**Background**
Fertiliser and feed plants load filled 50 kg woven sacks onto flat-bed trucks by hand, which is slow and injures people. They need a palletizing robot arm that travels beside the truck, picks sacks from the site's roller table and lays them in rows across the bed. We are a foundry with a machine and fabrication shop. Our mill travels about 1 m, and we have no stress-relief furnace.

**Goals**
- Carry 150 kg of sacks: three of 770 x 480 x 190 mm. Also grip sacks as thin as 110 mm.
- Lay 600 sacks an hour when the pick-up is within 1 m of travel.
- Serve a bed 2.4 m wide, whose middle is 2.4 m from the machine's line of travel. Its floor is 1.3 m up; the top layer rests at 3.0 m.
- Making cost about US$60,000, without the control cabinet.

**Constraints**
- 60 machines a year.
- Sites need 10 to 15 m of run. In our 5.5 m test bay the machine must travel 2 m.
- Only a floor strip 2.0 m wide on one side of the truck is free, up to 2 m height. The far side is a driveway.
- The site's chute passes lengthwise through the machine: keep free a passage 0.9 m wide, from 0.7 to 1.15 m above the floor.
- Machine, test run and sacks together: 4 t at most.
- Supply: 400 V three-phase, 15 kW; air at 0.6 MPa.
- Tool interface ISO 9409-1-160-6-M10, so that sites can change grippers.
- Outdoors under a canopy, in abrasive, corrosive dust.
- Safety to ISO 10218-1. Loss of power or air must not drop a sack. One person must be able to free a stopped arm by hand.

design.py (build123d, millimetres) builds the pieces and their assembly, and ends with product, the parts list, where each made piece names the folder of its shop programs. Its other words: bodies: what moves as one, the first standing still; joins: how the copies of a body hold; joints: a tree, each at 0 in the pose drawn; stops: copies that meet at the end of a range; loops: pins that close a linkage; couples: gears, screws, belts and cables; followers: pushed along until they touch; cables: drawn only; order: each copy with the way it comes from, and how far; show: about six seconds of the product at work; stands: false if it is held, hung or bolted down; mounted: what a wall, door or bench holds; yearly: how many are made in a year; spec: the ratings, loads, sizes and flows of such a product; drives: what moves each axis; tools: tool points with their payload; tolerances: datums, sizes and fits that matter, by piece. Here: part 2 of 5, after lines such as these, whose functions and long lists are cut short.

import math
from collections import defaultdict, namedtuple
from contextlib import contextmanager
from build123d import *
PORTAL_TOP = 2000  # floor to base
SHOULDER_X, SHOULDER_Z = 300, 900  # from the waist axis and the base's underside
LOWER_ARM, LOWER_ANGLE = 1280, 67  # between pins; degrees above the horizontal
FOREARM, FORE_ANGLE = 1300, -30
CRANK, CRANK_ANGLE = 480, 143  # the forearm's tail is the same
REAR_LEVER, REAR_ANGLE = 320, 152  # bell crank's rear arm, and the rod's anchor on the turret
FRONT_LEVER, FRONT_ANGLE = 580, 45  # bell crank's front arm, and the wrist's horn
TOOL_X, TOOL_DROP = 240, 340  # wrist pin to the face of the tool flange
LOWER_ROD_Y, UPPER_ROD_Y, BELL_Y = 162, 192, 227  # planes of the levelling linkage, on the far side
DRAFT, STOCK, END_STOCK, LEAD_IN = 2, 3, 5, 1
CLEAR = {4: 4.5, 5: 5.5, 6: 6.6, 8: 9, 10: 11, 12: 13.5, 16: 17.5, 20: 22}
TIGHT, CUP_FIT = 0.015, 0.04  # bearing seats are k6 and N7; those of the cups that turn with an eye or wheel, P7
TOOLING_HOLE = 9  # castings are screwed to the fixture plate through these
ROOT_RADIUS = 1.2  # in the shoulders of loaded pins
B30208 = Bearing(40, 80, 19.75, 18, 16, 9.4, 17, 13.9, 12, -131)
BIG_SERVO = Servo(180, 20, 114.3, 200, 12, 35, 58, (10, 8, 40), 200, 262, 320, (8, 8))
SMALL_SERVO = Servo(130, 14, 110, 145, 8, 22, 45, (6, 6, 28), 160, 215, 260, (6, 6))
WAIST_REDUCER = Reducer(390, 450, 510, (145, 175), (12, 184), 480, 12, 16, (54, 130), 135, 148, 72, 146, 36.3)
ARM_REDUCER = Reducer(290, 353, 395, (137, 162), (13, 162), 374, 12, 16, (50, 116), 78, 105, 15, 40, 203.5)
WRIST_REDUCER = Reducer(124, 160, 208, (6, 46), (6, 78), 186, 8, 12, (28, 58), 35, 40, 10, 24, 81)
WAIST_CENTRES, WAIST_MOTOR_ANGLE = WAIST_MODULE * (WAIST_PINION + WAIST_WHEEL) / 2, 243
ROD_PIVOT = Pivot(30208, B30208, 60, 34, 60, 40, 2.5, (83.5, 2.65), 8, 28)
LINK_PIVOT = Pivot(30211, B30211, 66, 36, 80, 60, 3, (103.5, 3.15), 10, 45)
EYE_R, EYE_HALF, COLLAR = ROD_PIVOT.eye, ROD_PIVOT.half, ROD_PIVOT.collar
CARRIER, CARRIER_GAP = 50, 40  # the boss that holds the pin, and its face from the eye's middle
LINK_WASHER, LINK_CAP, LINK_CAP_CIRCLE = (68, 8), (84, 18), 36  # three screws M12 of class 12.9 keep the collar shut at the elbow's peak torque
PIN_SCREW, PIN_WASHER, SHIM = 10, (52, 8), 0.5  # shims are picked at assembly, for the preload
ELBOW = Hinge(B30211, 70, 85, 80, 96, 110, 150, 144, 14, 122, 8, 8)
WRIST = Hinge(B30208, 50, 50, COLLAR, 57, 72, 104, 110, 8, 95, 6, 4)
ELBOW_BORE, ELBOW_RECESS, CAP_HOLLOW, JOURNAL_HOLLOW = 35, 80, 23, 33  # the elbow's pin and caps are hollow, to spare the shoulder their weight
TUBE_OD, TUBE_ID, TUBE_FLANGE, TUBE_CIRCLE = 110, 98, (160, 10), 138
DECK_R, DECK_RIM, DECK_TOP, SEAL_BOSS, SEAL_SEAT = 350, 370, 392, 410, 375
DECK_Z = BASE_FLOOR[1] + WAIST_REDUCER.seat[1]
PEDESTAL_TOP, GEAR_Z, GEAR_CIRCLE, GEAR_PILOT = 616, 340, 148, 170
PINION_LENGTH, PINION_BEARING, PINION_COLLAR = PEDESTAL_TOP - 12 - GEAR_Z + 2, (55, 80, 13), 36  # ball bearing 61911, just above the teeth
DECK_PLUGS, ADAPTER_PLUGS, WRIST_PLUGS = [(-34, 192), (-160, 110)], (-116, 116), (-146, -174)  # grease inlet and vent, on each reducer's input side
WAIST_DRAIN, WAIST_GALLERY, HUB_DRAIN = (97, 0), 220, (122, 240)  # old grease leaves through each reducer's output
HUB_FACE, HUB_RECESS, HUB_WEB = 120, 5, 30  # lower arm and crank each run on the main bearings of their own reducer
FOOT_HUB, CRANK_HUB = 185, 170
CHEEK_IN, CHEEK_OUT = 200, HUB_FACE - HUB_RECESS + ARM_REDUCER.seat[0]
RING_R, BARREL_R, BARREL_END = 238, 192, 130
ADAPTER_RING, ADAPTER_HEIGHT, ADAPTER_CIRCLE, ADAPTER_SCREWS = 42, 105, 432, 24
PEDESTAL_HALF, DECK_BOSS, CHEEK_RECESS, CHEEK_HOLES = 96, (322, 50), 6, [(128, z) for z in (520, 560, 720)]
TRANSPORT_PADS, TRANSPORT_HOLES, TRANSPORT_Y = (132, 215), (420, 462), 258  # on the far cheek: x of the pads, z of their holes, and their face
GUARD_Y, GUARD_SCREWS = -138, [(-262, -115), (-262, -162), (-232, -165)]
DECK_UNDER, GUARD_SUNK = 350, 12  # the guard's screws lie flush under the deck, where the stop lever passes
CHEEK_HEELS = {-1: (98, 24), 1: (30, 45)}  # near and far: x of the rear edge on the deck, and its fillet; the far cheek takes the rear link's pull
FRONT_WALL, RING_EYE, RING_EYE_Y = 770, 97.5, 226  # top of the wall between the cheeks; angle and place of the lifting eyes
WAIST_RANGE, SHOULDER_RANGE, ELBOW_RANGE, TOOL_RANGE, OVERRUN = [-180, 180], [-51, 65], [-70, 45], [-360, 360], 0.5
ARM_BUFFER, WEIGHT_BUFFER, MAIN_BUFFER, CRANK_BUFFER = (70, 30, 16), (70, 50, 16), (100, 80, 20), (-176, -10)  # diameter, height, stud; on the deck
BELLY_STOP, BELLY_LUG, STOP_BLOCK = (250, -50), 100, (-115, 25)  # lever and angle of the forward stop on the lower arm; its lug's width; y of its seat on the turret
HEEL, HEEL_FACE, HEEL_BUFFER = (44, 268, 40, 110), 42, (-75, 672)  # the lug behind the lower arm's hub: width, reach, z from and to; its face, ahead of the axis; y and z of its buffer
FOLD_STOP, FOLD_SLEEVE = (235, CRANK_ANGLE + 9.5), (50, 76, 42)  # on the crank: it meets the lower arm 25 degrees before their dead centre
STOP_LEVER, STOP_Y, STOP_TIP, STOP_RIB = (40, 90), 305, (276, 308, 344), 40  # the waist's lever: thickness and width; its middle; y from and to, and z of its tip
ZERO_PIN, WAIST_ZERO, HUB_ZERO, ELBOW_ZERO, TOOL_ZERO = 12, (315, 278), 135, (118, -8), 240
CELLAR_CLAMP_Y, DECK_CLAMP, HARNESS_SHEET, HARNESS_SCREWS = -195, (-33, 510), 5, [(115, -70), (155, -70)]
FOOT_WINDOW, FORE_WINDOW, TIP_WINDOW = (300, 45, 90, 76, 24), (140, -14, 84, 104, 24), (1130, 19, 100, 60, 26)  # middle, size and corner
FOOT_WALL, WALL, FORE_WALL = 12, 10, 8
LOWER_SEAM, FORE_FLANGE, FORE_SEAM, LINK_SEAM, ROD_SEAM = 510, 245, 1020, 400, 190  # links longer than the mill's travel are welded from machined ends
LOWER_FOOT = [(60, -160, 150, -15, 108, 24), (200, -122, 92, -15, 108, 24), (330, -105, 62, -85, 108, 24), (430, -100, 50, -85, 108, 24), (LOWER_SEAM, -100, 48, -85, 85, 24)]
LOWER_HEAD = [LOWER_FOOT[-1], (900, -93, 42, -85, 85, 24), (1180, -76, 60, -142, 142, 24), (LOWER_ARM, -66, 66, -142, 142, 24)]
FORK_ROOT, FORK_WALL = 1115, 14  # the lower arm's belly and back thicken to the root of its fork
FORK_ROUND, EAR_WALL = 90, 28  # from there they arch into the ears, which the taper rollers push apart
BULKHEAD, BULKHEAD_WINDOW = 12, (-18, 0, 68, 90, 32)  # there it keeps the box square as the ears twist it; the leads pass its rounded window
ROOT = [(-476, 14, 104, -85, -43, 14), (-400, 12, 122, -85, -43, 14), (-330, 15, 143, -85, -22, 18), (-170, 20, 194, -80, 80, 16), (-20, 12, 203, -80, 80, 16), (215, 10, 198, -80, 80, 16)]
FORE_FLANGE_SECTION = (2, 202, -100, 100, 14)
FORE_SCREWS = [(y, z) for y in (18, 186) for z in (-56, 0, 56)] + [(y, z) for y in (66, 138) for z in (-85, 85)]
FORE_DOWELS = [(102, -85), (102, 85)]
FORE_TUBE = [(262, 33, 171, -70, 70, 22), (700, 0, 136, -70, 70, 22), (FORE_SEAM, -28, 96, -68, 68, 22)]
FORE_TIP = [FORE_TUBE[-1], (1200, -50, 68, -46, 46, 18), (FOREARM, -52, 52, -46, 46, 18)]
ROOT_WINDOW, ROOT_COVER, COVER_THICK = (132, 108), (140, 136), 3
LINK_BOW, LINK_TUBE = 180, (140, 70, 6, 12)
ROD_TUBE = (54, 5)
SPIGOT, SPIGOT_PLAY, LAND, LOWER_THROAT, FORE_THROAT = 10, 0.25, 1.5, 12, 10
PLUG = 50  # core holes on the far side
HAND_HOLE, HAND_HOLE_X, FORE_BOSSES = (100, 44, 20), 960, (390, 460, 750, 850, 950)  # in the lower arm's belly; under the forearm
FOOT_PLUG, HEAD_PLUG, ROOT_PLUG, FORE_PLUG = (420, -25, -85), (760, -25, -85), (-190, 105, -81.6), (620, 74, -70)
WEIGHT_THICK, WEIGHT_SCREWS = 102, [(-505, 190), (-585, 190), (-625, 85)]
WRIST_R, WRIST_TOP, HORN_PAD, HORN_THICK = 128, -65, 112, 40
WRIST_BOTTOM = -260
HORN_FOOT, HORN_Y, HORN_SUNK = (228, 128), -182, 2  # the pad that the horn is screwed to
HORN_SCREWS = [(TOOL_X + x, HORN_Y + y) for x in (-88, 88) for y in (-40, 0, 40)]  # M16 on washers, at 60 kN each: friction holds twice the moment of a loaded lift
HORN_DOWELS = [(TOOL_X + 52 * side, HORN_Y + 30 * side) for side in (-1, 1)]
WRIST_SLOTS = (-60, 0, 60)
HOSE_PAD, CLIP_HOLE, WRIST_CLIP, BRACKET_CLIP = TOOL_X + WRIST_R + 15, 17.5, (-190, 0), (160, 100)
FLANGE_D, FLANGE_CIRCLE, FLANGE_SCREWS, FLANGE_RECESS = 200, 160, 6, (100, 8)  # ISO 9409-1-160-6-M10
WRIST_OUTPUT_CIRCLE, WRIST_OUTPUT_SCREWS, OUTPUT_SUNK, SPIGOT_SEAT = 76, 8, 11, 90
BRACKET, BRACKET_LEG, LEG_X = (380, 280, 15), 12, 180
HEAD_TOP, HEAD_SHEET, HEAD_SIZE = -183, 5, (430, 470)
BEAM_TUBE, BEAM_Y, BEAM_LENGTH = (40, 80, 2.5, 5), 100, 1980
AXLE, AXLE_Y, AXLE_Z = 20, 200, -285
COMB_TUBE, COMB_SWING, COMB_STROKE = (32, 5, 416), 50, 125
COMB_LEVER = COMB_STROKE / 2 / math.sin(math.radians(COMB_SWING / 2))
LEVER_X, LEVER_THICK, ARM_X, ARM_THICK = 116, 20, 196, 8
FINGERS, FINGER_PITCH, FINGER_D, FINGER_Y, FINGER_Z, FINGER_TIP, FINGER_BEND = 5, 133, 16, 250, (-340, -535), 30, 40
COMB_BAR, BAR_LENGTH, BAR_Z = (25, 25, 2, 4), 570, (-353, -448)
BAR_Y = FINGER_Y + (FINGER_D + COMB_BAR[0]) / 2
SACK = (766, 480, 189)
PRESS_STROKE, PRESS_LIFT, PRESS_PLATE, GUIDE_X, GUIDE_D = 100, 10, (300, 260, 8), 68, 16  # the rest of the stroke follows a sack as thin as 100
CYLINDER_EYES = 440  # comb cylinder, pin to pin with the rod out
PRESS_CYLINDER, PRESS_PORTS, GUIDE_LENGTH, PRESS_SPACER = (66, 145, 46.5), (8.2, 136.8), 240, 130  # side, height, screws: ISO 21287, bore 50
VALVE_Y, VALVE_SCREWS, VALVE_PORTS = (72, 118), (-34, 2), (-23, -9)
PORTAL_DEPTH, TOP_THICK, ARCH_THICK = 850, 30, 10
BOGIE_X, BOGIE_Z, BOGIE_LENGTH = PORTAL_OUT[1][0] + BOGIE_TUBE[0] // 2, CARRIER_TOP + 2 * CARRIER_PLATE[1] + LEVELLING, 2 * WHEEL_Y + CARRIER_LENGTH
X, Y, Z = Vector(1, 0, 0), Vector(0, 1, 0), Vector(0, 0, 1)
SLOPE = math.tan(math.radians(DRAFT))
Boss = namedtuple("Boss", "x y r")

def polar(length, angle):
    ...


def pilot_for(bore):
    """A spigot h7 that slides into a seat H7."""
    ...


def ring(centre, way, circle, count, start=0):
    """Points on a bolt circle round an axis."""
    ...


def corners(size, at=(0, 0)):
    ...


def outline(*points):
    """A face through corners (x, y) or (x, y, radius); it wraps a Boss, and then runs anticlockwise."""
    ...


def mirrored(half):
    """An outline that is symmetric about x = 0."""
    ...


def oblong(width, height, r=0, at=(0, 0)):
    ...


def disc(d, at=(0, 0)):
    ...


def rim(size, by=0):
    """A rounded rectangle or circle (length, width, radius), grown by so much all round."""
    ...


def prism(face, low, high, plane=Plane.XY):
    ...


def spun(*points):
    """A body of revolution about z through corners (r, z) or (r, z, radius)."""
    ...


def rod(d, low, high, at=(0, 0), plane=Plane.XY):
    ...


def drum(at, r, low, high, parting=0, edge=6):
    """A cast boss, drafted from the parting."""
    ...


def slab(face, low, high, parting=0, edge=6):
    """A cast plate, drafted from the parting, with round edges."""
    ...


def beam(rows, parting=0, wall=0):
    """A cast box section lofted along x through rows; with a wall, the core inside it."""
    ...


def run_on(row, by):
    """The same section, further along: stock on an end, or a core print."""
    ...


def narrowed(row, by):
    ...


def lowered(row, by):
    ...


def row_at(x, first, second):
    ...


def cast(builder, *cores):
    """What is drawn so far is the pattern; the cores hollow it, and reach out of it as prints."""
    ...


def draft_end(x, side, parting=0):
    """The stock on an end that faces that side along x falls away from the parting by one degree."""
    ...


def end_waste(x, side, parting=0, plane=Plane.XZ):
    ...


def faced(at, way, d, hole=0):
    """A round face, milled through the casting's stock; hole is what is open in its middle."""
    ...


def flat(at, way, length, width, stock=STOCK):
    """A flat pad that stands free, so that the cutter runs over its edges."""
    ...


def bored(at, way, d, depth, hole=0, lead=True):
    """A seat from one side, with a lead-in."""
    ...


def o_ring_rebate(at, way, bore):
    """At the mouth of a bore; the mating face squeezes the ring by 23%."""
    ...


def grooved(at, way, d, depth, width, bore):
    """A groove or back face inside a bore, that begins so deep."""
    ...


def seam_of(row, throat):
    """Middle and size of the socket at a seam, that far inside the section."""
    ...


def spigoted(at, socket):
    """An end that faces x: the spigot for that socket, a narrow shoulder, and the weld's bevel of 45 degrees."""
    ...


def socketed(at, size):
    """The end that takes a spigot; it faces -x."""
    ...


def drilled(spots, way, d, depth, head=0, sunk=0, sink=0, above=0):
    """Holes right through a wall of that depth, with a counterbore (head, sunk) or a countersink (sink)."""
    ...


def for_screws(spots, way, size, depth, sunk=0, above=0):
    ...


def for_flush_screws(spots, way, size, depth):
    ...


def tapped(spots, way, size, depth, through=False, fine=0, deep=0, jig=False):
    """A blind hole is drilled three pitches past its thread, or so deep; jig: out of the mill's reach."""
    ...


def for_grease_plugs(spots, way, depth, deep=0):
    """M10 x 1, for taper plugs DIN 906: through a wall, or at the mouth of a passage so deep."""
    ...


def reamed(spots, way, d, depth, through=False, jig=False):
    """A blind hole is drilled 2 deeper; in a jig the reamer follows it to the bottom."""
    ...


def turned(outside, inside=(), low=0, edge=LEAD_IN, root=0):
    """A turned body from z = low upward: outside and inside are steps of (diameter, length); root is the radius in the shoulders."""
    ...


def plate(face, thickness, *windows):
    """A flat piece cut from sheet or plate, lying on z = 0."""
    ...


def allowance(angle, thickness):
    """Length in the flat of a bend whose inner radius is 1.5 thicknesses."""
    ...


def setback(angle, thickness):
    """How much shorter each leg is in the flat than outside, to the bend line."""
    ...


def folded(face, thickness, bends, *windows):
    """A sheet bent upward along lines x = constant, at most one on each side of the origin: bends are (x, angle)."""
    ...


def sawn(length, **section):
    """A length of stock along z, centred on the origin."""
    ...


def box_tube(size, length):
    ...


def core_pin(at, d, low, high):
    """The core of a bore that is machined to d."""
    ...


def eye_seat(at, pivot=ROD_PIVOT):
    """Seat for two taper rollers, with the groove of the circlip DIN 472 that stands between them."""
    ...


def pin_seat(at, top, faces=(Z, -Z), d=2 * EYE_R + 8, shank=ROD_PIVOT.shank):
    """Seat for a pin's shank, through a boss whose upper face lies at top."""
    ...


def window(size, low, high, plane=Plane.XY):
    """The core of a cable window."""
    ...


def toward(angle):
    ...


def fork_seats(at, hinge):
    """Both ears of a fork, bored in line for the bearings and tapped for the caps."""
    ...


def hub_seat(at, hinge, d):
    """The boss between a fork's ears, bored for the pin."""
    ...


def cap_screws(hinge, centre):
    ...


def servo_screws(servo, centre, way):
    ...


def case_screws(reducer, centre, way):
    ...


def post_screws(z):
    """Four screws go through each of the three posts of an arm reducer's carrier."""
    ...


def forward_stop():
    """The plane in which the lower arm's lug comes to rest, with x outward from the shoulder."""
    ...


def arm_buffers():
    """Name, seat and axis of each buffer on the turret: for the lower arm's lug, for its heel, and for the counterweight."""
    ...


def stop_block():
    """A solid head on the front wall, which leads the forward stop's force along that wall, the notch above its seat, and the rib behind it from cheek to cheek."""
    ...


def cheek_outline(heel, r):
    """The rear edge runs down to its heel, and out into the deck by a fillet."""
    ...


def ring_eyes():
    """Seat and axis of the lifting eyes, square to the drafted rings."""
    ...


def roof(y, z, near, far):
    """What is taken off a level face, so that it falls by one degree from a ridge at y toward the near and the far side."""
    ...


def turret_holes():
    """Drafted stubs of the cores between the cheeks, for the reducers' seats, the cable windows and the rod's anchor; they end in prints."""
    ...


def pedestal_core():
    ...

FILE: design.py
def make_turret():
    """The pattern is parted on the middle plane and drawn to both sides: the outside has its draft along y."""
    shoulder, motor = (SHOULDER_X, SHOULDER_Z), polar(WAIST_CENTRES, WAIST_MOTOR_ANGLE)
    anchor = tuple(a + b for a, b in zip(shoulder, polar(REAR_LEVER, REAR_ANGLE)))
    pilot, spigot = WAIST_REDUCER.body / 2 - STOCK, BIG_SERVO.spigot / 2 - STOCK
    lug, cheek, sides = LOWER_ROD_Y + CARRIER_GAP, CHEEK_OUT - 2, [Plane((SHOULDER_X, 0, SHOULDER_Z), X, way) for way in (Y, -Y)]
    with BuildPart() as turret:
        # a cone that flares upward, cut flat on both sides for the cheeks
        cone = spun((0, 360), (295, 360), (295, 485, 90), (560, 825), (560, 1200), (0, 1200))
        add([Plane.XZ * slab(cheek_outline(*heel), *sorted((0, -side * cheek)), edge=0) & cone for side, heel in CHEEK_HEELS.items()])
        add([plane * spun((0, 110), (RING_R + SLOPE * (CHEEK_IN - 110), 110), (RING_R - SLOPE * (CHEEK_OUT + STOCK - CHEEK_IN), CHEEK_OUT + STOCK), (0, CHEEK_OUT + STOCK)) for plane in sides])
        add(spun((0, 350), (269, 350), (269, 492, 110), (530, 827), (0, 827)) & prism(oblong(1200, 2 * CHEEK_IN, 0), 350, 830), mode=Mode.SUBTRACT)
        add(prism(outline((-100, FRONT_WALL), (700, FRONT_WALL), (700, 1200), (-100, 1200)), -CHEEK_IN, CHEEK_IN, Plane.XZ), mode=Mode.SUBTRACT)
        (block, gap, rib), pad = stop_block(), arm_buffers()[1][1].X
        behind = prism(outline((pad - 100, -cheek), (pad + 3, -cheek), *[(pad, y) for y in STOP_BLOCK], (pad + 5, cheek), (pad - 100, cheek)), 500, 800)
        add([block - [behind, gap], (rib & Pos(-10, 0, 0) * cone) - behind])
        add(gap.fillet(16, gap.edges().filter_by(Axis((0, 0, 0), forward_stop().x_dir))), mode=Mode.SUBTRACT)
        add([plane * spun((0, BARREL_END), (BARREL_R - 2, BARREL_END), (BARREL_R, CHEEK_IN - 8), (RING_R - 12, CHEEK_IN + 2), (0, CHEEK_IN + 2)) for plane in sides])
        ear = outline(Boss(*anchor, 50), (110, 900), (210, 1080), (50, SHOULDER_Z + RING_R, 12), (-10, SHOULDER_Z + RING_R, 12))  # anchor of the lower rod, and third foot on the mill
        add([Plane.XZ * slab(ear, -lug - 40, -CHEEK_IN, -CHEEK_IN, 0), Plane.XZ * slab(disc(110, anchor), -lug - CARRIER - STOCK, STOCK - lug, STOCK - lug, 4)])
        panel = outline((118, 494, 10), (335, 648, 10), (216, 664, 200), (118, 740, 6))
        add([Plane.XZ * slab(panel, *sorted((way * (cheek - CHEEK_RECESS), way * (cheek + 1))), way * (cheek + 1), 0) for way in (-1, 1)], mode=Mode.SUBTRACT)
        add([Plane.XZ * slab(oblong(30, 78, 12, (x, sum(TRANSPORT_HOLES) / 2)), -TRANSPORT_Y, -170, -170, 3) - rod(560, 300, 600) for x in TRANSPORT_PADS])
        # deck, with the gear room and a lightening ring below
        deck = spun((0, 372), (pilot - 8, 372), (pilot, 364), (pilot, DECK_Z - STOCK), (266, DECK_Z - STOCK), (269, 344), (275, DECK_UNDER), (327, DECK_UNDER), (333, 344), (335, DECK_Z + 1), (DECK_R, DECK_Z + 1), (DECK_R - 2, DECK_RIM + 3, 10),
                    (294, DECK_RIM + 3), (288, DECK_RIM + 7), (282, DECK_TOP - 3, 10), (92, DECK_TOP - 3), (87, DECK_TOP + 2), (84, SEAL_BOSS), (0, SEAL_BOSS))
        add(deck - [roof(0, DECK_RIM + 3, -360, 360) - rod(590, 300, 400), roof(motor[1], DECK_TOP - 3, -360, motor[1]), roof(CHEEK_IN, DECK_TOP - 3, CHEEK_IN, 360)])
        add([prism(oblong(84, 106, 14, (-246, GUARD_Y)), 360, DECK_TOP), Plane.XZ * slab(oblong(DECK_BOSS[1], 32, 8, (DECK_BOSS[0], DECK_TOP - 16)), -DECK_BOSS[1] / 2, DECK_BOSS[1] / 2)])
        add(slab(oblong(STOP_RIB + 2, 80, 0, (0, -300)), DECK_Z + 3, 356, 356, 0))  # meets the stop lever
        head = Pos(*motor) * mirrored([(PEDESTAL_HALF, -PEDESTAL_HALF), (PEDESTAL_HALF * (1 + SLOPE), 0), (PEDESTAL_HALF, PEDESTAL_HALF)])
        pedestal = Pos(*motor) * spun((0, 380), (64, 380), (52, 400, 20), (52, 450, 60), (112, 580, 30), (112, PEDESTAL_TOP + 8), (0, PEDESTAL_TOP + 8))
        add((pedestal & prism(head, 370, 640)) - roof(motor[1], PEDESTAL_TOP + STOCK + 1, -300, 0))
        notch = Pos(*shoulder) * Rot(0, 0, LOWER_ANGLE + SHOULDER_RANGE[0] - 3) * oblong(150, 100, 0, (0, BARREL_R))
        add(prism(notch, 9 - CHEEK_IN, 5 - BARREL_END, Plane.XZ), mode=Mode.SUBTRACT)  # the lower rod dips in here when the arm lies on its buffer
        cast(turret, pedestal_core(), core_pin((0, 0), TUBE_OD + 12, 360, 420), *[hole for holes in turret_holes() for hole in holes])
        faced((0, 0, DECK_Z), -Z, 540, 2 * pilot)
        bored((0, 0, DECK_Z), -Z, WAIST_REDUCER.body, 12, 2 * pilot)
        tapped(case_screws(WAIST_REDUCER, (0, 0, DECK_Z), Z), -Z, 12, 26)
        for way in (-Y, Y):
            centre = Vector(SHOULDER_X, 0, SHOULDER_Z) + way * CHEEK_OUT
            faced(centre, way, 2 * RING_R + 6, ARM_REDUCER.body - 2 * STOCK)
            bored(centre, way, ARM_REDUCER.body, 44, ARM_REDUCER.body - 2 * STOCK)
            tapped(case_screws(ARM_REDUCER, centre, Y), way, 12, 26)
            tapped(ring(centre, Y, ADAPTER_CIRCLE, ADAPTER_SCREWS), way, 10, 22)
        outside = (anchor[0], lug + CARRIER, anchor[1])
        faced(outside, Y, 112, B30208.bore - 2 * STOCK)
        bored(outside, Y, B30208.bore, CARRIER + STOCK + 1, B30208.bore - 2 * STOCK)
        grooved(outside, Y, COLLAR + 2, CARRIER, 5, B30208.bore)
        grooved(outside, Y, B30208.bore + 3, CARRIER - 1.5, 5, B30208.bore)  # room for the radius in the pin's shoulder
        faced((*motor, PEDESTAL_TOP), Z, 228, 2 * spigot)
        bored((*motor, PEDESTAL_TOP), Z, BIG_SERVO.spigot, 8, 2 * spigot)
        tapped(servo_screws(BIG_SERVO, (*motor, PEDESTAL_TOP), Z), Z, 12, 24)
        bored((*motor, 364), -Z, PINION_BEARING[1], 33, 74, lead=False)  # the cored cone above it leads the bearing in
        faced((0, 0, SEAL_SEAT), -Z, 150, TUBE_OD + 12 - 2 * STOCK)
        bored((0, 0, SEAL_SEAT), -Z, TUBE_OD + 20, 12, TUBE_OD + 12 - 2 * STOCK)
        for_screws([(x, y, DECK_UNDER) for x, y in GUARD_SCREWS], -Z, 12, DECK_TOP - DECK_UNDER, GUARD_SUNK, above=3)
        for_grease_plugs([(*at, DECK_TOP - 3) for at in DECK_PLUGS], Z, 17)
        drilled([(*polar(315, turn), DECK_RIM + 3) for turn in (60, 75, 90, 120, 180, 240, 258, 285, 300)], Z, TOOLING_HOLE, 25)  # for the fixture plate
        for piece, at, way in arm_buffers():
            tapped([at], way, 12, (MAIN_BUFFER if piece == "Main buffer" else ARM_BUFFER)[2] + 2, through=way == Z, jig=True)
        tapped([(x, CHEEK_RECESS - cheek, z) for x, z in CHEEK_HOLES], -Y, 8, 14, jig=True)
        tapped([(x, TRANSPORT_Y, z) for x in TRANSPORT_PADS for z in TRANSPORT_HOLES], Y, 12, 20, jig=True)
        tapped([(*at, DECK_TOP - 3) for at in HARNESS_SCREWS], Z, 8, 17, through=True, jig=True)
        for at, way in ring_eyes():
            tapped([at], way, 16, 31, jig=True)
        reamed([(*polar(*WAIST_ZERO), DECK_RIM)], Z, ZERO_PIN, 20, through=True, jig=True)
        reamed([Vector(SHOULDER_X, side * (BARREL_END + 16), SHOULDER_Z) + toward(HUB_ZERO) * BARREL_R for side in (-1, 1)], toward(HUB_ZERO), ZERO_PIN, 13, through=True, jig=True)
    return turret.part


def make_rear_guard():
    """Shields the waist motor, beside the counterweight's way; x is upward from the deck."""
    rows = [(-8, 206, 286, -52, 52, 14), (78, 212, 292, -52, 52, 14), (107, 218, 300, -52, 42, 14), (360, 205, 362, -52, 42, 14), (420, 198, 360, -52, 22, 14), (545, 194, 342, -52, 22, 14), (570, 205, 324, -45, 15, 12)]
    with BuildPart() as guard:
        add([beam(rows), slab(outline((100, 280), (380, 340), (380, 408, 14), (290, 408, 60)), -10, 10, edge=5)])
        pocket = outline((48, 228, 14), (110, 236, 60), (360, 223, 60), (535, 212, 16), (535, 324, 16), (365, 343, 60), (110, 282, 60), (48, 271, 14))
        draft_end(0, -1)
        draft_end(562, 1)
        cast(guard, slab(pocket, -90, 6, -90, 8))
        flat((0, 246, 0), -X, 96, 116, END_STOCK)
        tapped([(0, -x, GUARD_Y - y) for x, y in GUARD_SCREWS], -X, 12, 24)
    return guard.part

def make_motor_adapter():
    """Shuts the reducer's grease room and carries the motor."""
    r, pilot, spigot = RING_R - 3, ARM_REDUCER.flange / 2 - STOCK, BIG_SERVO.spigot / 2 - STOCK
    recess = ARM_REDUCER.seat[1] - ARM_REDUCER.seat[0] + 1
    with BuildPart() as adapter:
        add(spun((0, -STOCK), (r, -STOCK), (r - 2, ADAPTER_RING, 5), (180, ADAPTER_RING, 6), (152, ADAPTER_HEIGHT - 2, 10), (132, ADAPTER_HEIGHT - 2), (130, ADAPTER_HEIGHT + STOCK), (0, ADAPTER_HEIGHT + STOCK)))
        cast(adapter, spun((0, -40), (pilot, -40), (pilot, recess - STOCK, 3), (158, recess - STOCK), (134, ADAPTER_HEIGHT - 25, 8), (spigot, ADAPTER_HEIGHT - 25), (spigot, 150), (0, 150)))
        faced((0, 0, 0), -Z, 2 * r + 6, 2 * pilot)
        bored((0, 0, 0), -Z, ARM_REDUCER.flange, recess, 300)
        o_ring_rebate((0, 0, 0), -Z, ARM_REDUCER.flange)
        faced((0, 0, ADAPTER_HEIGHT), Z, 268, 2 * spigot)
        bored((0, 0, ADAPTER_HEIGHT), Z, BIG_SERVO.spigot, 26, 2 * spigot)
        tapped(servo_screws(BIG_SERVO, (0, 0, ADAPTER_HEIGHT), Z), Z, 12, 25, through=True)
        for_screws(ring((0, 0, ADAPTER_RING), Z, ADAPTER_CIRCLE, ADAPTER_SCREWS), Z, 10, ADAPTER_RING, 11, above=1)
        for_grease_plugs([(0, y, ADAPTER_HEIGHT) for y in ADAPTER_PLUGS], Z, 25)
    return adapter.part


# ======================================================================== Arm
def hub_rim(way, r, angle):
    """A place on a hub's rim, level with the middle of its web, and the way out there."""
    out = Vector(*polar(1, angle))
    return out * r + way * (HUB_FACE - HUB_RECESS - HUB_WEB / 2), out


def hub_face(way, r, zero):
    """The face that an arm reducer's output is screwed to, with its pilot, its grease outlet and the hole that zeroes it."""
    floor, (mouth, out), (mark, gauge) = way * (HUB_FACE - HUB_RECESS), hub_rim(way, r, way.Z * HUB_DRAIN[1]), hub_rim(way, r, zero)
    faced(way * HUB_FACE, way, 376, 0)
    bored(way * HUB_FACE, way, ARM_REDUCER.output, HUB_RECESS, 0)
    tapped(post_screws(floor.Z), way, 16, HUB_WEB, through=True)
    drilled([floor + out * HUB_DRAIN[0]], way, 8, HUB_WEB / 2 - 1, 16, 1.5)  # with the seat of an O-ring
    for_grease_plugs([mouth], out, 14, r - HUB_DRAIN[0] + 5)
    reamed([mark], gauge, ZERO_PIN, 14, jig=True)


def make_lower_arm_foot():
    parting, web, end = FOOT_WINDOW[1], HUB_FACE - HUB_RECESS - HUB_WEB, narrowed(LOWER_FOOT[-1], 5)
    with BuildPart() as foot:
        add([drum((0, 0), FOOT_HUB, -20, HUB_FACE + STOCK, parting, 8), beam([*LOWER_FOOT, run_on(LOWER_FOOT[-1], SPIGOT + 8)], parting), drum((305, -19), 52, 40, 132, parting, 10)])
        draft_end(LOWER_SEAM + SPIGOT, 1, parting)
        add(Rot(0, 0, 270 - LOWER_ANGLE - SHOULDER_RANGE[1] - OVERRUN) * slab(oblong(HEEL[1] - 160, HEEL[0], 10, (HEEL[1] / 2 + 80, HEEL_FACE - HEEL[0] / 2)), *HEEL[2:], parting, 3))
        reach = BELLY_STOP[0] + MAIN_BUFFER[0] / 2 + 2
        lug = outline(polar(FOOT_HUB - 12, BELLY_STOP[1]), (*polar(reach, BELLY_STOP[1]), 6), (*polar(reach - 2, BELLY_STOP[1] + 4), 20), (262, -135, 200), (330, -100), (170, -60))
        add(slab(lug, parting - BELLY_LUG / 2, parting + BELLY_LUG / 2, parting, 4))  # solid; it meets the forward stop
        hollow = spun((0, -60), (171, -60), (171, -21), (167, web, 10), (0, web))
        room = beam([(140, -141, 118, -15, 108, 24), *LOWER_FOOT[1:-1], end, run_on(end, 80)], parting, FOOT_WALL) - rod(2 * FOOT_HUB, -100, 150)
        room += [rod(PLUG, -130, 0, FOOT_PLUG[:2]), window(FOOT_WINDOW, -120, 0, Plane.XZ)]  # core hole and cable window
        cast(foot, room, hollow)
        hub_face(Z, FOOT_HUB, HUB_ZERO - LOWER_ANGLE)
        spigoted(*seam_of(LOWER_FOOT[-1], LOWER_THROAT))
        tapped([(305, -19, 132)], Z, 16, 22)  # for the transport lock
    return foot.part


def on_belly(x, first, second):
    """A plane on the belly of a beam between two rows, with z out of it."""
    along = Vector(second[0] - first[0], second[1] - first[1]).normalized()
    return Plane(row_at(x, first, second)[:2], along, along.cross(Z))


HAND_HOLE_AT = on_belly(HAND_HOLE_X, *LOWER_HEAD[1:3])


def lower_head_core():
    """The room behind the bulkhead, that between the ears, and the neck that joins them."""
    end, root = narrowed(LOWER_HEAD[0], 4), FORK_WALL - WALL
    flare = lambda back, by=0: lowered(row_at(FORK_ROOT - back, *LOWER_HEAD[1:3]), by)
    tube = beam([run_on(end, -70), end, row_at(LOWER_SEAM + 50, *LOWER_HEAD[:2]), LOWER_HEAD[1], flare(40), flare(BULKHEAD + 4, root), narrowed(flare(BULKHEAD, root), 4)], wall=WALL)
    ears = beam([narrowed(flare(0, root), 4), flare(-4, root), *[lowered(row, EAR_WALL - WALL) for row in LOWER_HEAD[2:]]], wall=WALL)
    plane, middle = Plane.YZ.offset(FORK_ROOT - BULKHEAD / 2), Pos(BULKHEAD_WINDOW[:2])
    web = prism(oblong(200, 200), -BULKHEAD / 2, BULKHEAD / 2) - window(BULKHEAD_WINDOW, -BULKHEAD, BULKHEAD)
    web = web.fillet(3, [edge for face in web.faces().filter_by(Axis.Z) for edge in face.inner_wires()[0].edges()])
    neck = plane * (prism(middle * rim(BULKHEAD_WINDOW[2:], 5), -BULKHEAD, BULKHEAD) - web)
    return tube + [neck, ears - rod(144, -150, 150, (LOWER_ARM, 0))]


def make_lower_arm_head():
    elbow, zeroing, room = (LOWER_ARM, 0), (LOWER_ARM + ELBOW_ZERO[0], ELBOW_ZERO[1]), lower_head_core()
    with BuildPart() as head:
        add([beam([run_on(LOWER_HEAD[0], -8), *LOWER_HEAD]), drum(elbow, 81, -ELBOW.ear - STOCK, ELBOW.ear + STOCK)])
        add(slab(outline(Boss(*elbow, 66), Boss(*zeroing, 34)), -112, 112))
        draft_end(LOWER_SEAM, -1)
        gap = corners((2 * (LOWER_ARM - FORK_ROOT), 2 * ELBOW.slot), elbow)
        fork = prism(outline(*[(x, z, FORK_ROUND if x < LOWER_ARM else 18) for x, z in gap]), -130, 130, Plane.XZ)
        cast(head, room + [fork, core_pin(elbow, ELBOW.bearing.od, -200, 200), rod(PLUG, -130, 0, HEAD_PLUG[:2]), prism(rim(HAND_HOLE), -20, 40, HAND_HOLE_AT)])
        fork_seats(elbow, ELBOW)
        reamed([(*zeroing, 112)], Z, ZERO_PIN, 112 - ELBOW.slot, through=True)
        socketed(*seam_of(LOWER_HEAD[0], LOWER_THROAT))
    return head.part


def make_crank():
    """Drawn as it stands: the pin lies at CRANK_ANGLE from x."""
    pin, stop, parting, face = polar(CRANK, CRANK_ANGLE), polar(*FOLD_STOP), -62, -CARRIER_GAP
    with BuildPart() as crank:
        arm = outline(Boss(0, 0, 160), (-150, 160, 200), (-285, 252, 200), Boss(*pin, 54), (-590, 228, 40), (-672, 66, 40), (-655, 32, 20), (-508, 32, 80), (-360, 71, 150))
        add([slab(arm, -80, face + STOCK, parting), drum((0, 0), CRANK_HUB, -HUB_FACE - STOCK, -32, parting, 8)])
        add([drum(at, r, face - CARRIER - STOCK, face + STOCK - 1, parting, 4) for at, r in ((pin, EYE_R), (stop, 46))])
        web = HUB_WEB + HUB_RECESS - HUB_FACE
        hollow = spun((0, web), (148, web, 8), (151, -31), (151, 10), (0, 10))
        cast(crank, hollow, *[core_pin(at, LINK_PIVOT.shank, -130, 0) for at in (pin, stop)])
        hub_face(-Z, CRANK_HUB, HUB_ZERO)
        flat((-500, 188, face), Z, 380, 340)
        pin_seat(pin, face, [-Z], shank=LINK_PIVOT.shank)
        pin_seat(stop, face, d=96, shank=LINK_PIVOT.shank)
        for_screws([(x, y, -80) for x, y in WEIGHT_SCREWS], -Z, 16, 40, 2)
        drilled([(x, y, -80) for x, y in ((-290, 68), (-148, 130), (-275, 212))], -Z, TOOLING_HOLE, 43)
    return crank.part


def make_stop_pin():
    """Pressed into the crank."""
    with BuildPart() as pin:
        turned([(LINK_PIVOT.shank + 0.05, CARRIER - 1), (72, 30), (FOLD_SLEEVE[0], FOLD_SLEEVE[2])], low=1 - CARRIER)
    return pin.part


def make_counterweight():
    with BuildPart() as weight:
        add(slab(outline((-462, 247, 20), (-602, 240, 30), (-684, 72, 40), (-672, 20, 20), (-505, 20, 30), (-492, 80, 60), (-432, 176, 30)), -STOCK, WEIGHT_THICK, -STOCK, 10))
        add(Pos(-500, 10) * spun((0, 62), (120, 62, 30), (200, WEIGHT_THICK + 2), (0, WEIGHT_THICK + 2)), mode=Mode.SUBTRACT)
        cast(weight)
        flat((-558, 134, 0), -Z, 270, 245)
        tapped([(x, y, 0) for x, y in WEIGHT_SCREWS], -Z, 16, 30)
    return weight.part


def make_link_end():
    """Eye, leg and knee of the bowed rear link; both ends are alike."""
    width, thick, wall, r = LINK_TUBE
    low, high, pivot = LINK_BOW - width / 2, LINK_BOW + width / 2, LINK_PIVOT
    with BuildPart() as end:
        leg = outline(Boss(0, 0, 52), (338, low, 90), (LINK_SEAM + 40, low), (LINK_SEAM + 40, high), (300, high, 120))
        add(slab(leg, -thick / 2, thick / 2, edge=r))
        draft_end(LINK_SEAM + SPIGOT, 1)
        add(drum((0, 0), pivot.eye + 2, -pivot.half - STOCK, pivot.half + STOCK, edge=4))
        room = outline((96, 2, 16), (334, low + 9, 100), (LINK_SEAM - 14, low + 9, 9), (LINK_SEAM - 14, high - 9, 9), (303, high - 9, 110), (52, 84, 16))
        mouth = slab(oblong(110, width - 24, 0, (LINK_SEAM + 20, LINK_BOW)), 12 - thick / 2, thick / 2 - 12, edge=4)
        cast(end, slab(room, 9 - thick / 2, thick / 2 - 9) + [mouth, prism(disc(30), 0, 90, Plane((120, 40, 0), Z, (0.48, -0.877, 0)))], core_pin((0, 0), pivot.bearing.od, -70, 70))
        eye_seat((0, 0), pivot)
        spigoted((LINK_SEAM, LINK_BOW, 0), (width - 2 * wall, thick - 2 * wall, r - wall))
    return end.part


def make_link_tube():
    with BuildPart() as tube:
        box_tube(LINK_TUBE, LOWER_ARM - 2 * LINK_SEAM)
    return tube.part


def cover_screws():
    return corners((ROOT_COVER[0] - 20, ROOT_COVER[1] - 20), ROOT_WINDOW)


def make_forearm_root():
    tail, parting, face = polar(CRANK, CRANK_ANGLE - FORE_ANGLE), -62, -CARRIER_GAP
    with BuildPart() as root:
        add([beam(ROOT, parting), beam([(x, *FORE_FLANGE_SECTION) for x in (FORE_FLANGE - 34, FORE_FLANGE + 8)], parting)])
        draft_end(FORE_FLANGE, 1, parting)
        add([drum((0, 0), 80, -ELBOW.hub - STOCK, ELBOW.hub + STOCK, parting, 4), drum(tail, EYE_R + 2, face - CARRIER - STOCK, face + STOCK, parting, 4)])
        add(slab(oblong(ROOT_COVER[0] + 4, ROOT_COVER[1] + 4, 14, ROOT_WINDOW), 70, ELBOW.hub + STOCK, 70, 0))
        room = beam([(-300, 17, 153, -84, -3, 18), *ROOT[3:5], run_on(ROOT[5], -4)], wall=FORE_WALL) - rod(116, -100, 100)
        room += [prism(oblong(110, 110, 20, (102, 0)), 190, FORE_FLANGE + 60, Plane.YZ), prism(oblong(100, 96, 20, ROOT_WINDOW), 0, 130), rod(PLUG, -130, -30, ROOT_PLUG[:2])]
        room += window(FORE_WINDOW, -40, 40, Plane.XZ)  # cable window
        cast(root, room, core_pin((0, 0), ELBOW.pin, -130, 130), core_pin(tail, LINK_PIVOT.shank, -130, 0))
        hub_seat((0, 0), ELBOW, 164)
        pin_seat(tail, face, shank=LINK_PIVOT.shank)
        reamed([Vector(*ELBOW_ZERO, ROOT[4][4]).rotate(Axis.Z, LOWER_ANGLE - FORE_ANGLE)], Z, ZERO_PIN, FORE_WALL, through=True)
        flat((ROOT_WINDOW[0] - 2, ROOT_WINDOW[1], ELBOW.hub), Z, ROOT_COVER[0] + 10, ROOT_COVER[1] + 10)
        flat((FORE_FLANGE, 102, 0), X, 210, 210, END_STOCK)
        tapped([(FORE_FLANGE, y, z) for y, z in FORE_SCREWS], X, 12, 22)
        reamed([(FORE_FLANGE, y, z) for y, z in FORE_DOWELS], X, 10, 16)
        tapped([(x, y, ELBOW.hub) for x, y in cover_screws()], Z, 5, 8)
        drilled([(x, y, -86) for x, y in ((-395, 36), (-395, 102), *corners((66, 62), ROOT_WINDOW))], -Z, TOOLING_HOLE, 44)
    return root.part


def make_root_cover():
    with BuildPart() as cover:
        plate(oblong(*ROOT_COVER, 12, ROOT_WINDOW), COVER_THICK, *[disc(CLEAR[5], at) for at in cover_screws()])
    return cover.part


def make_forearm():
    end = narrowed(FORE_TUBE[-1], 7)
    with BuildPart() as arm:
        add([beam([*FORE_TUBE, run_on(FORE_TUBE[-1], SPIGOT + 8)]), beam([(x, *FORE_FLANGE_SECTION) for x in (FORE_FLANGE - 8, FORE_FLANGE + 22)])])
        bosses = [on_belly(x, *(FORE_TUBE[:2] if x < FORE_TUBE[1][0] else FORE_TUBE[1:])) for x in FORE_BOSSES]  # for the user's hose clips
        add([plane * spun((0, -4), (15, -4), (12, 7, 3), (0, 7)) for plane in bosses])
        draft_end(FORE_FLANGE, -1)
        draft_end(FORE_SEAM + SPIGOT, 1)
        cast(arm, beam([run_on(FORE_TUBE[0], -90), *FORE_TUBE[:2], row_at(FORE_SEAM - 40, *FORE_TUBE[1:]), end, run_on(end, 80)], wall=FORE_WALL) + rod(PLUG, -120, 0, FORE_PLUG[:2]))
        flat((FORE_FLANGE, 102, 0), -X, 210, 210, END_STOCK)
        spigoted(*seam_of(FORE_TUBE[-1], FORE_THROAT))
        for_screws([(FORE_FLANGE, y, z) for y, z in FORE_SCREWS], -X, 12, 22)
        reamed([(FORE_FLANGE, y, z) for y, z in FORE_DOWELS], -X, 10, 22, through=True)
        for plane in bosses:
            tapped([plane.from_local_coords((0, 0, 7))], plane.z_dir, 6, 7 + FORE_WALL, through=True, jig=True)
    return arm.part


def make_forearm_tip():
    wrist, end = (FOREARM, 0), narrowed(FORE_TIP[0], 4)
    with BuildPart() as tip:
        add([beam([run_on(FORE_TIP[0], -8), *FORE_TIP]), drum(wrist, 62, -WRIST.hub - STOCK, WRIST.hub + STOCK, edge=4)])
        draft_end(FORE_SEAM, -1)
        room = beam([run_on(end, -70), end, row_at(FORE_SEAM + 40, *FORE_TIP[:2]), FORE_TIP[1], (1245, -51, 61, -46, 46, 18)], wall=FORE_WALL) + window(TIP_WINDOW, -110, 0)  # cable window
        cast(tip, room, core_pin(wrist, WRIST.pin, -90, 90))
        hub_seat(wrist, WRIST, 128)
        socketed(*seam_of(FORE_TIP[0], FORE_THROAT))
    return tip.part


def make_bell_crank():
    """Drawn as it stands, with the hub's middle on z = 0."""
    front, rear, parting = polar(FRONT_LEVER, FRONT_ANGLE), polar(REAR_LEVER, REAR_ANGLE), -15
    front_face, rear_face = BELL_Y - UPPER_ROD_Y - CARRIER_GAP, BELL_Y - LOWER_ROD_Y - CARRIER_GAP
    with BuildPart() as bell:
        add(slab(outline(Boss(0, 0, 56), (200, 178, 300), Boss(*front, 48), Boss(*rear, 48)), -27, 10, parting, 7))
        add(Pos(*front) * spun((0, -4), (220, -4, 60), (290, 12), (0, 12)), mode=Mode.SUBTRACT)  # thinner where the upper rod sweeps
        window = outline((-5, 92, 24), (190, 262, 14), (-150, 150, 16))
        add([slab(window, parting, parting + 30, parting + 30, 0), slab(window, parting - 30, parting, parting - 30, 0)], mode=Mode.SUBTRACT)
        add(drum((0, 0), EYE_R + 2, -EYE_HALF - STOCK, EYE_HALF + STOCK, parting, 4))
        add([drum(at, 55, top - CARRIER - STOCK, top + STOCK, parting, 4) for at, top in ((front, front_face), (rear, rear_face))])
        cast(bell, core_pin((0, 0), B30208.od, -70, 70), *[core_pin(at, B30208.bore, -90, 60) for at in (front, rear)])
        eye_seat((0, 0))
        pin_seat(front, front_face, d=114)
        pin_seat(rear, rear_face, d=114)
        drilled([(x, y, 10) for x, y in ((-95, 80), (-185, 160), (80, 105), (40, 255), (270, 320))], Z, TOOLING_HOLE, 37)
    return bell.part


def make_rod_eye():
    r, bore = ROD_TUBE[0] / 2, ROD_TUBE[0] / 2 - ROD_TUBE[1]
    with BuildPart() as eye:
        rows = [(20, -54, 54, -30, 30, 18), (80, -38, 38, -29, 29, 22), (135, -30, 30, -28, 28, 25), (ROD_SEAM + SPIGOT + 8, -r - 0.5, r + 0.5, -r, r, r - 1)]
        add([drum((0, 0), EYE_R, -EYE_HALF - STOCK, EYE_HALF + STOCK, edge=5), beam(rows)])
        draft_end(ROD_SEAM + SPIGOT, 1)
        cast(eye, core_pin((0, 0), B30208.od, -70, 70))
        eye_seat((0, 0))
        spigoted((ROD_SEAM, 0, 0), (2 * bore, 2 * bore, bore))
    return eye.part


def rod_tube(centres):
    with BuildPart() as tube:
        sawn(centres - 2 * ROD_SEAM, type="tube", d=ROD_TUBE[0], wall=ROD_TUBE[1])
    return tube.part


def make_lower_rod_tube():
    return rod_tube(LOWER_ARM)


def make_upper_rod_tube():
    return rod_tube(FOREARM)


def make_wrist_housing():
    """The wrist pin is z, the tool axis stands along y."""
    upright = Plane((TOOL_X, 0, 0), X, Y)
    pilot, spigot = WRIST_REDUCER.body / 2 - STOCK, SMALL_SERVO.spigot / 2 - STOCK
    with BuildPart() as wrist:
        add(slab(outline(Boss(0, 0, 78), (8, -152, 150), (118, -228, 60), (TOOL_X - 20, -228, 10), (TOOL_X - 20, -122, 10), (160, -112, 60)), -98, 98, edge=10))
        add(drum((0, 0), 64, -WRIST.ear - STOCK, WRIST.ear + STOCK, edge=3))
        barrel = upright * spun((0, WRIST_BOTTOM - 8), (WRIST_R - 6, WRIST_BOTTOM - 8), (WRIST_R - 4, -190), (WRIST_R, -182, 4), (WRIST_R, -118, 14), (94, -108, 8), (92, WRIST_TOP + 8), (0, WRIST_TOP + 8))
        add(barrel - [end_waste(WRIST_BOTTOM, -1, plane=Plane.YZ), end_waste(WRIST_TOP, 1, plane=Plane.YZ), prism(oblong(300, 300, 0, (TOOL_X, -188)), -140, -HORN_PAD - STOCK)])
        add(slab(oblong(HORN_FOOT[0] + 4, HORN_FOOT[1] + 6, 16, (TOOL_X, HORN_Y)), -HORN_PAD - STOCK, 0, 0, 0))
        add([slab(oblong(16, 38, 7, (TOOL_X + x, -216)), math.sqrt((WRIST_R - 5) ** 2 - x ** 2) - 7, 140, 140, 0) for x in WRIST_SLOTS], mode=Mode.SUBTRACT)
        add(slab(oblong(40, 146, 10, (TOOL_X + WRIST_R - 2, -184)), -46, 46, edge=5))  # pad for the hose clamp
        room = upright * spun((0, WRIST_BOTTOM - 50), (pilot, WRIST_BOTTOM - 50), (pilot, -222), (104, -214, 6), (104, -140, 10), (spigot, -100), (spigot, -10), (0, -10))
        room -= [prism(oblong(300, 300, 0, (TOOL_X, -188)), -140, -pilot - 1), prism(oblong(300, 200, 0, (TOOL_X, -120)), -140, -68)]  # metal behind the horn's screws
        fork = prism(oblong(330, 400, 0, (25, -80)), -WRIST.slot, WRIST.slot) - (upright * spun((0, -300), (WRIST_R + 2, -300), (WRIST_R + 2, -116), (93, -106), (91, -50), (0, -50)))
        cast(wrist, room, fork - room + core_pin((0, 0), WRIST.bearing.od, -150, 150))
        fork_seats((0, 0), WRIST)
        bottom, top = (TOOL_X, WRIST_BOTTOM, 0), (TOOL_X, WRIST_TOP, 0)
        faced(bottom, -Y, 2 * WRIST_R, 2 * pilot)
        bored(bottom, -Y, WRIST_REDUCER.body, 34, 2 * pilot)
        tapped(case_screws(WRIST_REDUCER, bottom, Y), -Y, 8, 20)
        faced(top, Y, 190, 2 * spigot)
        bored(top, Y, SMALL_SERVO.spigot, 8, 2 * spigot)
        tapped(servo_screws(SMALL_SERVO, top, Y), Y, 8, 18)
        flat((TOOL_X, -188, -HORN_PAD), -Z, HORN_FOOT[0] + 8, 160)
        tapped([(x, y, -HORN_PAD) for x, y in HORN_SCREWS], -Z, 16, 34)
        reamed([(x, y, -HORN_PAD) for x, y in HORN_DOWELS], -Z, 16, 20, jig=True)
        flat((HOSE_PAD, -184, 0), X, 150, 96)
        tapped([(HOSE_PAD, WRIST_CLIP[0], WRIST_CLIP[1] - CLIP_HOLE)], X, 6, 16)
        for_grease_plugs([(TOOL_X, y, WRIST_R) for y in WRIST_PLUGS], Z, 24)
        gauge = Vector(*polar(1, TOOL_ZERO)).rotate(Axis.X, -90)
        reamed([Vector(TOOL_X, WRIST_BOTTOM + 14, 0) + gauge * (WRIST_R - 5)], gauge, ZERO_PIN, 13, jig=True)
    return wrist.part


def make_wrist_horn():
    """Screwed on, so that the mill reaches the motor's seat"""
    pin, near, far = polar(FRONT_LEVER, FRONT_ANGLE), -HORN_PAD, -HORN_PAD - HORN_THICK
    with BuildPart() as horn:
        (left, low), (right, _), (_, high), _ = corners(HORN_FOOT, (TOOL_X, HORN_Y))
        arm = outline((left, low, 22), (right, low, 22), (368, -10, 400), (452, 190, 250), Boss(*pin, 56), (282, 228, 200), (205, -50, 150), (left, high, 22))
        add(slab(arm, far + 2, near + STOCK, far + 16, 8))
        pocket = outline((196, -104, 14), (340, -104, 14), (349, -4, 380), (433, 194, 230), (441, 330, 16), (352, 330, 16), (300, 222, 220), (226, -52, 60))
        add(drum(pin, 62, far - STOCK, far + CARRIER + STOCK, far + 16, 6))
        cast(horn, slab(pocket, far - 30, near - 16, far - 30, 6), core_pin(pin, B30208.bore, far - 40, near + 50))
        flat((TOOL_X + 5, -180, near), Z, HORN_FOOT[0] + 30, 150)
        pin_seat(pin, far + CARRIER)
        drilled([(x, y, far + 2) for x, y in HORN_SCREWS], -Z, CLEAR[16], HORN_THICK - 2, 33, HORN_SUNK)  # spot-faced for the washers
        reamed([(x, y, near) for x, y in HORN_DOWELS], Z, 16, HORN_THICK - 2, through=True, jig=True)
        drilled([(x, y, near + STOCK) for x, y in ((272, -80), (312, 40), (365, 170), (395, 300))], Z, TOOLING_HOLE, 20)
    return horn.part


def make_tool_flange():
    thick, gauge = TOOL_DROP + WRIST_BOTTOM - WRIST_REDUCER.seat[1], Vector(*polar(1, TOOL_ZERO))
    with BuildPart() as flange:
        turned([(FLANGE_D, thick + 4)], [FLANGE_RECESS, (50, thick - FLANGE_RECESS[1]), (WRIST_REDUCER.output, 4)])
        for_screws(ring((0, 0, FLANGE_RECESS[1]), Z, WRIST_OUTPUT_CIRCLE, WRIST_OUTPUT_SCREWS), -Z, 10, thick - FLANGE_RECESS[1], OUTPUT_SUNK)
        tapped(ring((0, 0, 0), Z, FLANGE_CIRCLE, FLANGE_SCREWS, 30), -Z, 10, 22)
        reamed([(FLANGE_CIRCLE / 2, 0, 0)], -Z, 10, 17)
        reamed([gauge * FLANGE_D / 2 + Z * thick / 2], gauge, ZERO_PIN, 12, jig=True)
    return flange.part


# ======================================================================== Pivots
def cone_back(pivot):
    return pivot.circlip / 2 + pivot.bearing.width


CONE_BACK, HUB_SEAT, PIN_FOOT = cone_back(ROD_PIVOT), B30208.bore - 0.015, 0.5 - CARRIER_GAP - CARRIER  # the bell crank's cones slide on, and are clamped


def overhung_pin(pivot):
    """The eye's middle is z = 0; the shank is drawn into its boss from behind."""
    back = cone_back(pivot)
    turned([(pivot.shank - 0.02, CARRIER - 0.5), (pivot.collar, CARRIER_GAP - back), (pivot.bearing.bore + TIGHT, 2 * back - SHIM)], low=PIN_FOOT, root=ROOT_RADIUS)
    tapped([(0, 0, back - SHIM)], Z, PIN_SCREW, 22)


def make_pivot_pin():
    with BuildPart() as pin:
        overhung_pin(ROD_PIVOT)
        tapped([(0, 0, PIN_FOOT)], -Z, PIN_SCREW, 22)
    return pin.part

def make_link_pin():
    with BuildPart() as pin:
        overhung_pin(LINK_PIVOT)
        tapped(ring((0, 0, PIN_FOOT), Z, LINK_CAP_CIRCLE, 3), -Z, 12, 25)
    return pin.part


def make_link_pin_cap():
    with BuildPart() as cap:
        turned([LINK_CAP])
        for_screws(ring((0, 0, LINK_CAP[1]), Z, LINK_CAP_CIRCLE, 3), Z, 12, LINK_CAP[1])
    return cap.part


def pin_washer(size):
    with BuildPart() as washer:
        turned([size], edge=0.5)
        for_flush_screws([(0, 0, size[1])], Z, PIN_SCREW, size[1])
    return washer.part


def make_cone_spacer():
    """Between the cones of a wheel or the bell crank: the end screw clamps them tight against it. It is faced to suit at assembly, for the preload."""
    with BuildPart() as spacer:
        length = 2 * (CONE_BACK - B30208.cone)
        turned([(B30208.bore + 10, length)], [(B30208.bore + 0.2, length)], -length / 2, 0.5)
    return spacer.part


def make_pin_washer():
    return pin_washer(PIN_WASHER)


def make_link_washer():
    return pin_washer(LINK_WASHER)


def hinge_pin(hinge, bore=0):
    """Pressed into the boss between the ears up to its collar, on which the near seal runs."""
    with BuildPart() as pin:
        journal, collar, cone = hinge.bearing.bore + TIGHT, hinge.cone - hinge.hub, hinge.bearing.cone
        steps = [(journal, collar + cone), (hinge.pin + 0.05, 2 * hinge.hub - 0.5), (hinge.sleeve, collar), (journal, cone - 0.5)]
        turned(steps, [(bore, sum(length for _, length in steps))] if bore else (), 0.5 - hinge.cone - cone)
    return pin.part


def hinge_sleeve(hinge):
    """Stands between the boss and the far bearing; the seal runs on it."""
    with BuildPart() as sleeve:
        length = hinge.cone - hinge.hub
        turned([(hinge.sleeve, length)], [(hinge.bearing.bore + 0.06, length)], hinge.hub)
    return sleeve.part


def cap_spigot(hinge):
    return hinge.bearing.od - 0.04, hinge.ear - hinge.cone - hinge.bearing.width - SHIM


def hinge_cap(hinge, hollow=0):
    """Its spigot preloads the taper roller through a shim."""
    with BuildPart() as cap:
        low = hinge.ear - cap_spigot(hinge)[1]
        turned([cap_spigot(hinge), (hinge.cap, hinge.flange)], low=low, edge=1.5)
        if hollow:
            bored((0, 0, low), -Z, ELBOW_RECESS, hollow)
        for_flush_screws(cap_screws(hinge, (0, 0, hinge.ear + hinge.flange)), Z, hinge.screw, hinge.flange)
    return cap.part


def make_elbow_pin():
    return hinge_pin(ELBOW, ELBOW_BORE)


def make_elbow_sleeve():
    return hinge_sleeve(ELBOW)


def make_elbow_cap():
    return hinge_cap(ELBOW, CAP_HOLLOW)


def make_wrist_pin():
    return hinge_pin(WRIST)


def make_wrist_sleeve():
    return hinge_sleeve(WRIST)


def make_wrist_cap():
    return hinge_cap(WRIST)


def make_bell_crank_journal():
    """The elbow's far cap, with the pin that the bell crank turns on."""
    with BuildPart() as journal:
        face, spigot = BELL_Y - CARRIER_GAP, cap_spigot(ELBOW)
        turned([spigot, (ELBOW.cap, face - ELBOW.ear), (COLLAR, CARRIER_GAP - CONE_BACK), (HUB_SEAT, 2 * CONE_BACK - SHIM)], low=ELBOW.ear - spigot[1], root=ROOT_RADIUS)
        bored((0, 0, ELBOW.ear - spigot[1]), -Z, ELBOW_RECESS, JOURNAL_HOLLOW)
        tapped([(0, 0, BELL_Y + CONE_BACK - SHIM)], Z, PIN_SCREW, 22)
        for_screws(cap_screws(ELBOW, (0, 0, face)), Z, ELBOW.screw, face - ELBOW.ear, 12)
    return journal.part


# ======================================================================== Gripper
LEVER_TIP = polar(COMB_LEVER, 90 - COMB_SWING / 2)  # out and up from the axle, with the comb shut
LUG_Y, EYE_Z = CYLINDER_EYES - AXLE_Y - LEVER_TIP[0], AXLE_Z + LEVER_TIP[1]
SACK_TOP = FINGER_Z[1] + FINGER_D / 2 + SACK[2]
PRESS_TOP = SACK_TOP + PRESS_PLATE[2]


def make_bracket_top():
    with BuildPart() as top:
        plate(oblong(*BRACKET[:2], 8), BRACKET[2], disc(SPIGOT_SEAT - 2 * STOCK))
        bored((0, 0, BRACKET[2]), Z, SPIGOT_SEAT, BRACKET[2] + 0.5, SPIGOT_SEAT - 2 * STOCK)
        for_screws(ring((0, 0, BRACKET[2]), Z, FLANGE_CIRCLE, FLANGE_SCREWS, 30), Z, 10, BRACKET[2])
        reamed([(FLANGE_CIRCLE / 2, 0, BRACKET[2])], Z, 10, BRACKET[2], through=True)
        tapped([(BRACKET_CLIP[0] - CLIP_HOLE, BRACKET_CLIP[1], BRACKET[2])], Z, 6, BRACKET[2], through=True)
    return top.part


def make_tool_spigot():
    """Pressed into the bracket."""
    with BuildPart() as spigot:
        low, high = BRACKET[2] - 1, FLANGE_RECESS[1] - 1
        turned([(SPIGOT_SEAT + 0.05, low), (pilot_for(FLANGE_RECESS[0]), high)], [(78, low + high)], -low)
    return spigot.part


def make_bracket_leg():
    with BuildPart() as leg:
        height, half = -HEAD_TOP - BRACKET[2], BRACKET[1] / 2 - 8
        plate(outline((-half, 0), (-76, 0), (-76, height - 42, 30), (76, height - 42, 30), (76, 0), (half, 0), (half, height), (-half, height)), BRACKET_LEG)
    return leg.part


def make_beam_tube():
    with BuildPart() as tube:
        box_tube(BEAM_TUBE, BEAM_LENGTH)
    return tube.part


def make_beam_rung():
    with BuildPart() as rung:
        sawn(2 * BEAM_Y - BEAM_TUBE[0], type="box", w=BEAM_TUBE[0], h=60, wall=BEAM_TUBE[2], r=BEAM_TUBE[3])
    return rung.part


def make_head_frame():
    """Drawn upside down: a deck with a slot for each lever, and four ears for the comb axles, which reach in to the beam and are welded down its sides."""
    back, side = setback(90, HEAD_SHEET), HEAD_SIZE[1] / 2
    line = HEAD_SIZE[0] / 2 - back
    axle, edge = line + HEAD_TOP - AXLE_Z - back, line - allowance(90, HEAD_SHEET) / 2 - 3
    root = BEAM_Y + BEAM_TUBE[0] / 2 + 0.3
    ear = [(edge, root, 2), (line - back + HEAD_SHEET + BEAM_TUBE[1] + 4, root, 6), (axle + 30, side - 62, 25), (axle + 30, side, 25)]
    half = [(x, -y, r) for x, y, r in ear[::-1]] + ear + [(LEVER_X + 14, side, 3), (LEVER_X + 14, 126, 8), (LEVER_X - 14, 126, 8), (LEVER_X - 14, side, 3)]
    with BuildPart() as frame:
        holes = [disc(10.3, at) for at in corners((2 * axle, 2 * AXLE_Y))] + [disc(CLEAR[8], at) for at in corners(PRESS_CYLINDER[2:] * 2)]
        windows = [oblong(90, 120, 15, (x, 0)) for x in (-142, 142)] + [oblong(150, 60, 15, (0, y)) for y in (-184, 184)]
        folded(outline(*half, *[(-x, -y, r) for x, y, r in half]), HEAD_SHEET, [(-line, 90), (line, 90)], disc(22), *holes, *windows)
        reamed([(x, 0, 0) for x in (-GUIDE_X, GUIDE_X)], -Z, GUIDE_D + 2, HEAD_SHEET, through=True)
        tapped([(x, -y, 0) for x in VALVE_SCREWS for y in VALVE_Y], -Z, 4, HEAD_SHEET, through=True)
        tapped([(x, VALVE_Y[0], 0) for x in VALVE_SCREWS], -Z, 4, HEAD_SHEET, through=True)
    return frame.part


def make_cylinder_lug():
    with BuildPart() as lug:
        height = EYE_Z - HEAD_TOP
        plate(outline((-20, -height), (20, -height), Boss(0, 0, 16)), LEVER_THICK)
        tapped([(0, 0, LEVER_THICK)], Z, 10, LEVER_THICK, through=True)
    return lug.part


def make_comb_tube():
    with BuildPart() as tube:
        sawn(COMB_TUBE[2], type="tube", d=COMB_TUBE[0], wall=COMB_TUBE[1])
        for way in (Z, -Z):
            reamed([way * COMB_TUBE[2] / 2], way, AXLE + 3, 22, through=True)
    return tube.part


def make_comb_arm():
    """Both bars pass through it and are welded all round, so that they take the fingers' moment as a pair of forces. x is outward from the axle, y is up."""
    out, (upper, lower), edge = BAR_Y - AXLE_Y, [z - AXLE_Z for z in BAR_Z], COMB_BAR[0] / 2 + 9
    with BuildPart() as arm:
        shape = outline(Boss(0, 0, 26), (out - edge, upper - 10, 60), (out - edge, lower - edge, 12), (out + edge, lower - edge, 12), (out + edge, upper + edge, 30))
        plate(shape, ARM_THICK, disc(COMB_TUBE[0] + 0.3), *[oblong(COMB_BAR[0] + 0.3, COMB_BAR[1] + 0.3, COMB_BAR[3], (out, z)) for z in (upper, lower)], oblong(19, upper - lower - 50, 9, (out, (upper + lower) / 2)))
    return arm.part


def make_comb_lever():
    with BuildPart() as lever:
        slot = outline(*[Boss(*polar(along, 90 - COMB_SWING / 2), r) for along, r in ((50, 12), (100, 7))])
        plate(outline(Boss(0, 0, 32), Boss(*LEVER_TIP, 16)), LEVER_THICK, disc(COMB_TUBE[0] + 0.3), slot)
        tapped([(*LEVER_TIP, LEVER_THICK)], Z, 10, LEVER_THICK, through=True)
    return lever.part


def make_comb_bar():
    with BuildPart() as bar:
        box_tube(COMB_BAR, BAR_LENGTH)
    return bar.part


def make_finger():
    """Starts at the origin, goes down, and turns toward -y."""
    drop, reach = FINGER_Z[0] - FINGER_Z[1], FINGER_Y - FINGER_TIP
    with BuildPart() as finger:
        with BuildLine(Plane.YZ) as path:
            FilletPolyline((0, 0), (0, -drop), (-reach, -drop), radius=FINGER_BEND)
        with BuildSketch() as section:
            Circle(FINGER_D / 2)
        sweep(section.sketch, path.line)
        chamfer([finger.edges().sort_by(Axis.Y)[0], finger.edges().sort_by(Axis.Z)[-1]], 2)
    return finger.part


def make_comb_axle():
    with BuildPart() as axle:
        half = HEAD_SIZE[0] / 2 - HEAD_SHEET
        turned([(AXLE, 2 * half)], low=-half)
        for way in (Z, -Z):
            tapped([way * half], way, 10, 28)
    return axle.part


def make_press_plate():
    with BuildPart() as press:
        plate(oblong(*PRESS_PLATE[:2], 30), PRESS_PLATE[2], *[oblong(200, 50, 20, (0, y)) for y in (-72, 72)])
        for_flush_screws([(x, 0, 0) for x in (-GUIDE_X, GUIDE_X)], -Z, 8, PRESS_PLATE[2])
        for_flush_screws([(0, 0, 0)], -Z, 10, PRESS_PLATE[2])
    return press.part


def make_press_spacer():
    with BuildPart() as spacer:
        turned([(18, PRESS_SPACER)], [(CLEAR[10], PRESS_SPACER)], edge=0.5)
    return spacer.part


def make_guide_rod():
    with BuildPart() as guide:
        turned([(GUIDE_D, GUIDE_LENGTH)])
        tapped([(0, 0, 0)], -Z, 8, 16)
    return guide.part


# ======================================================================== Portal and track
PORTAL_FOOT = BOGIE_Z + 100 - PORTAL_TOP
BETWEEN_ARCHES = PORTAL_DEPTH - 2 * ARCH_THICK
LINING_INSET = 8


def toward_point(start, end, by):
    return Vector(start) + (Vector(end) - Vector(start)).normalized() * by
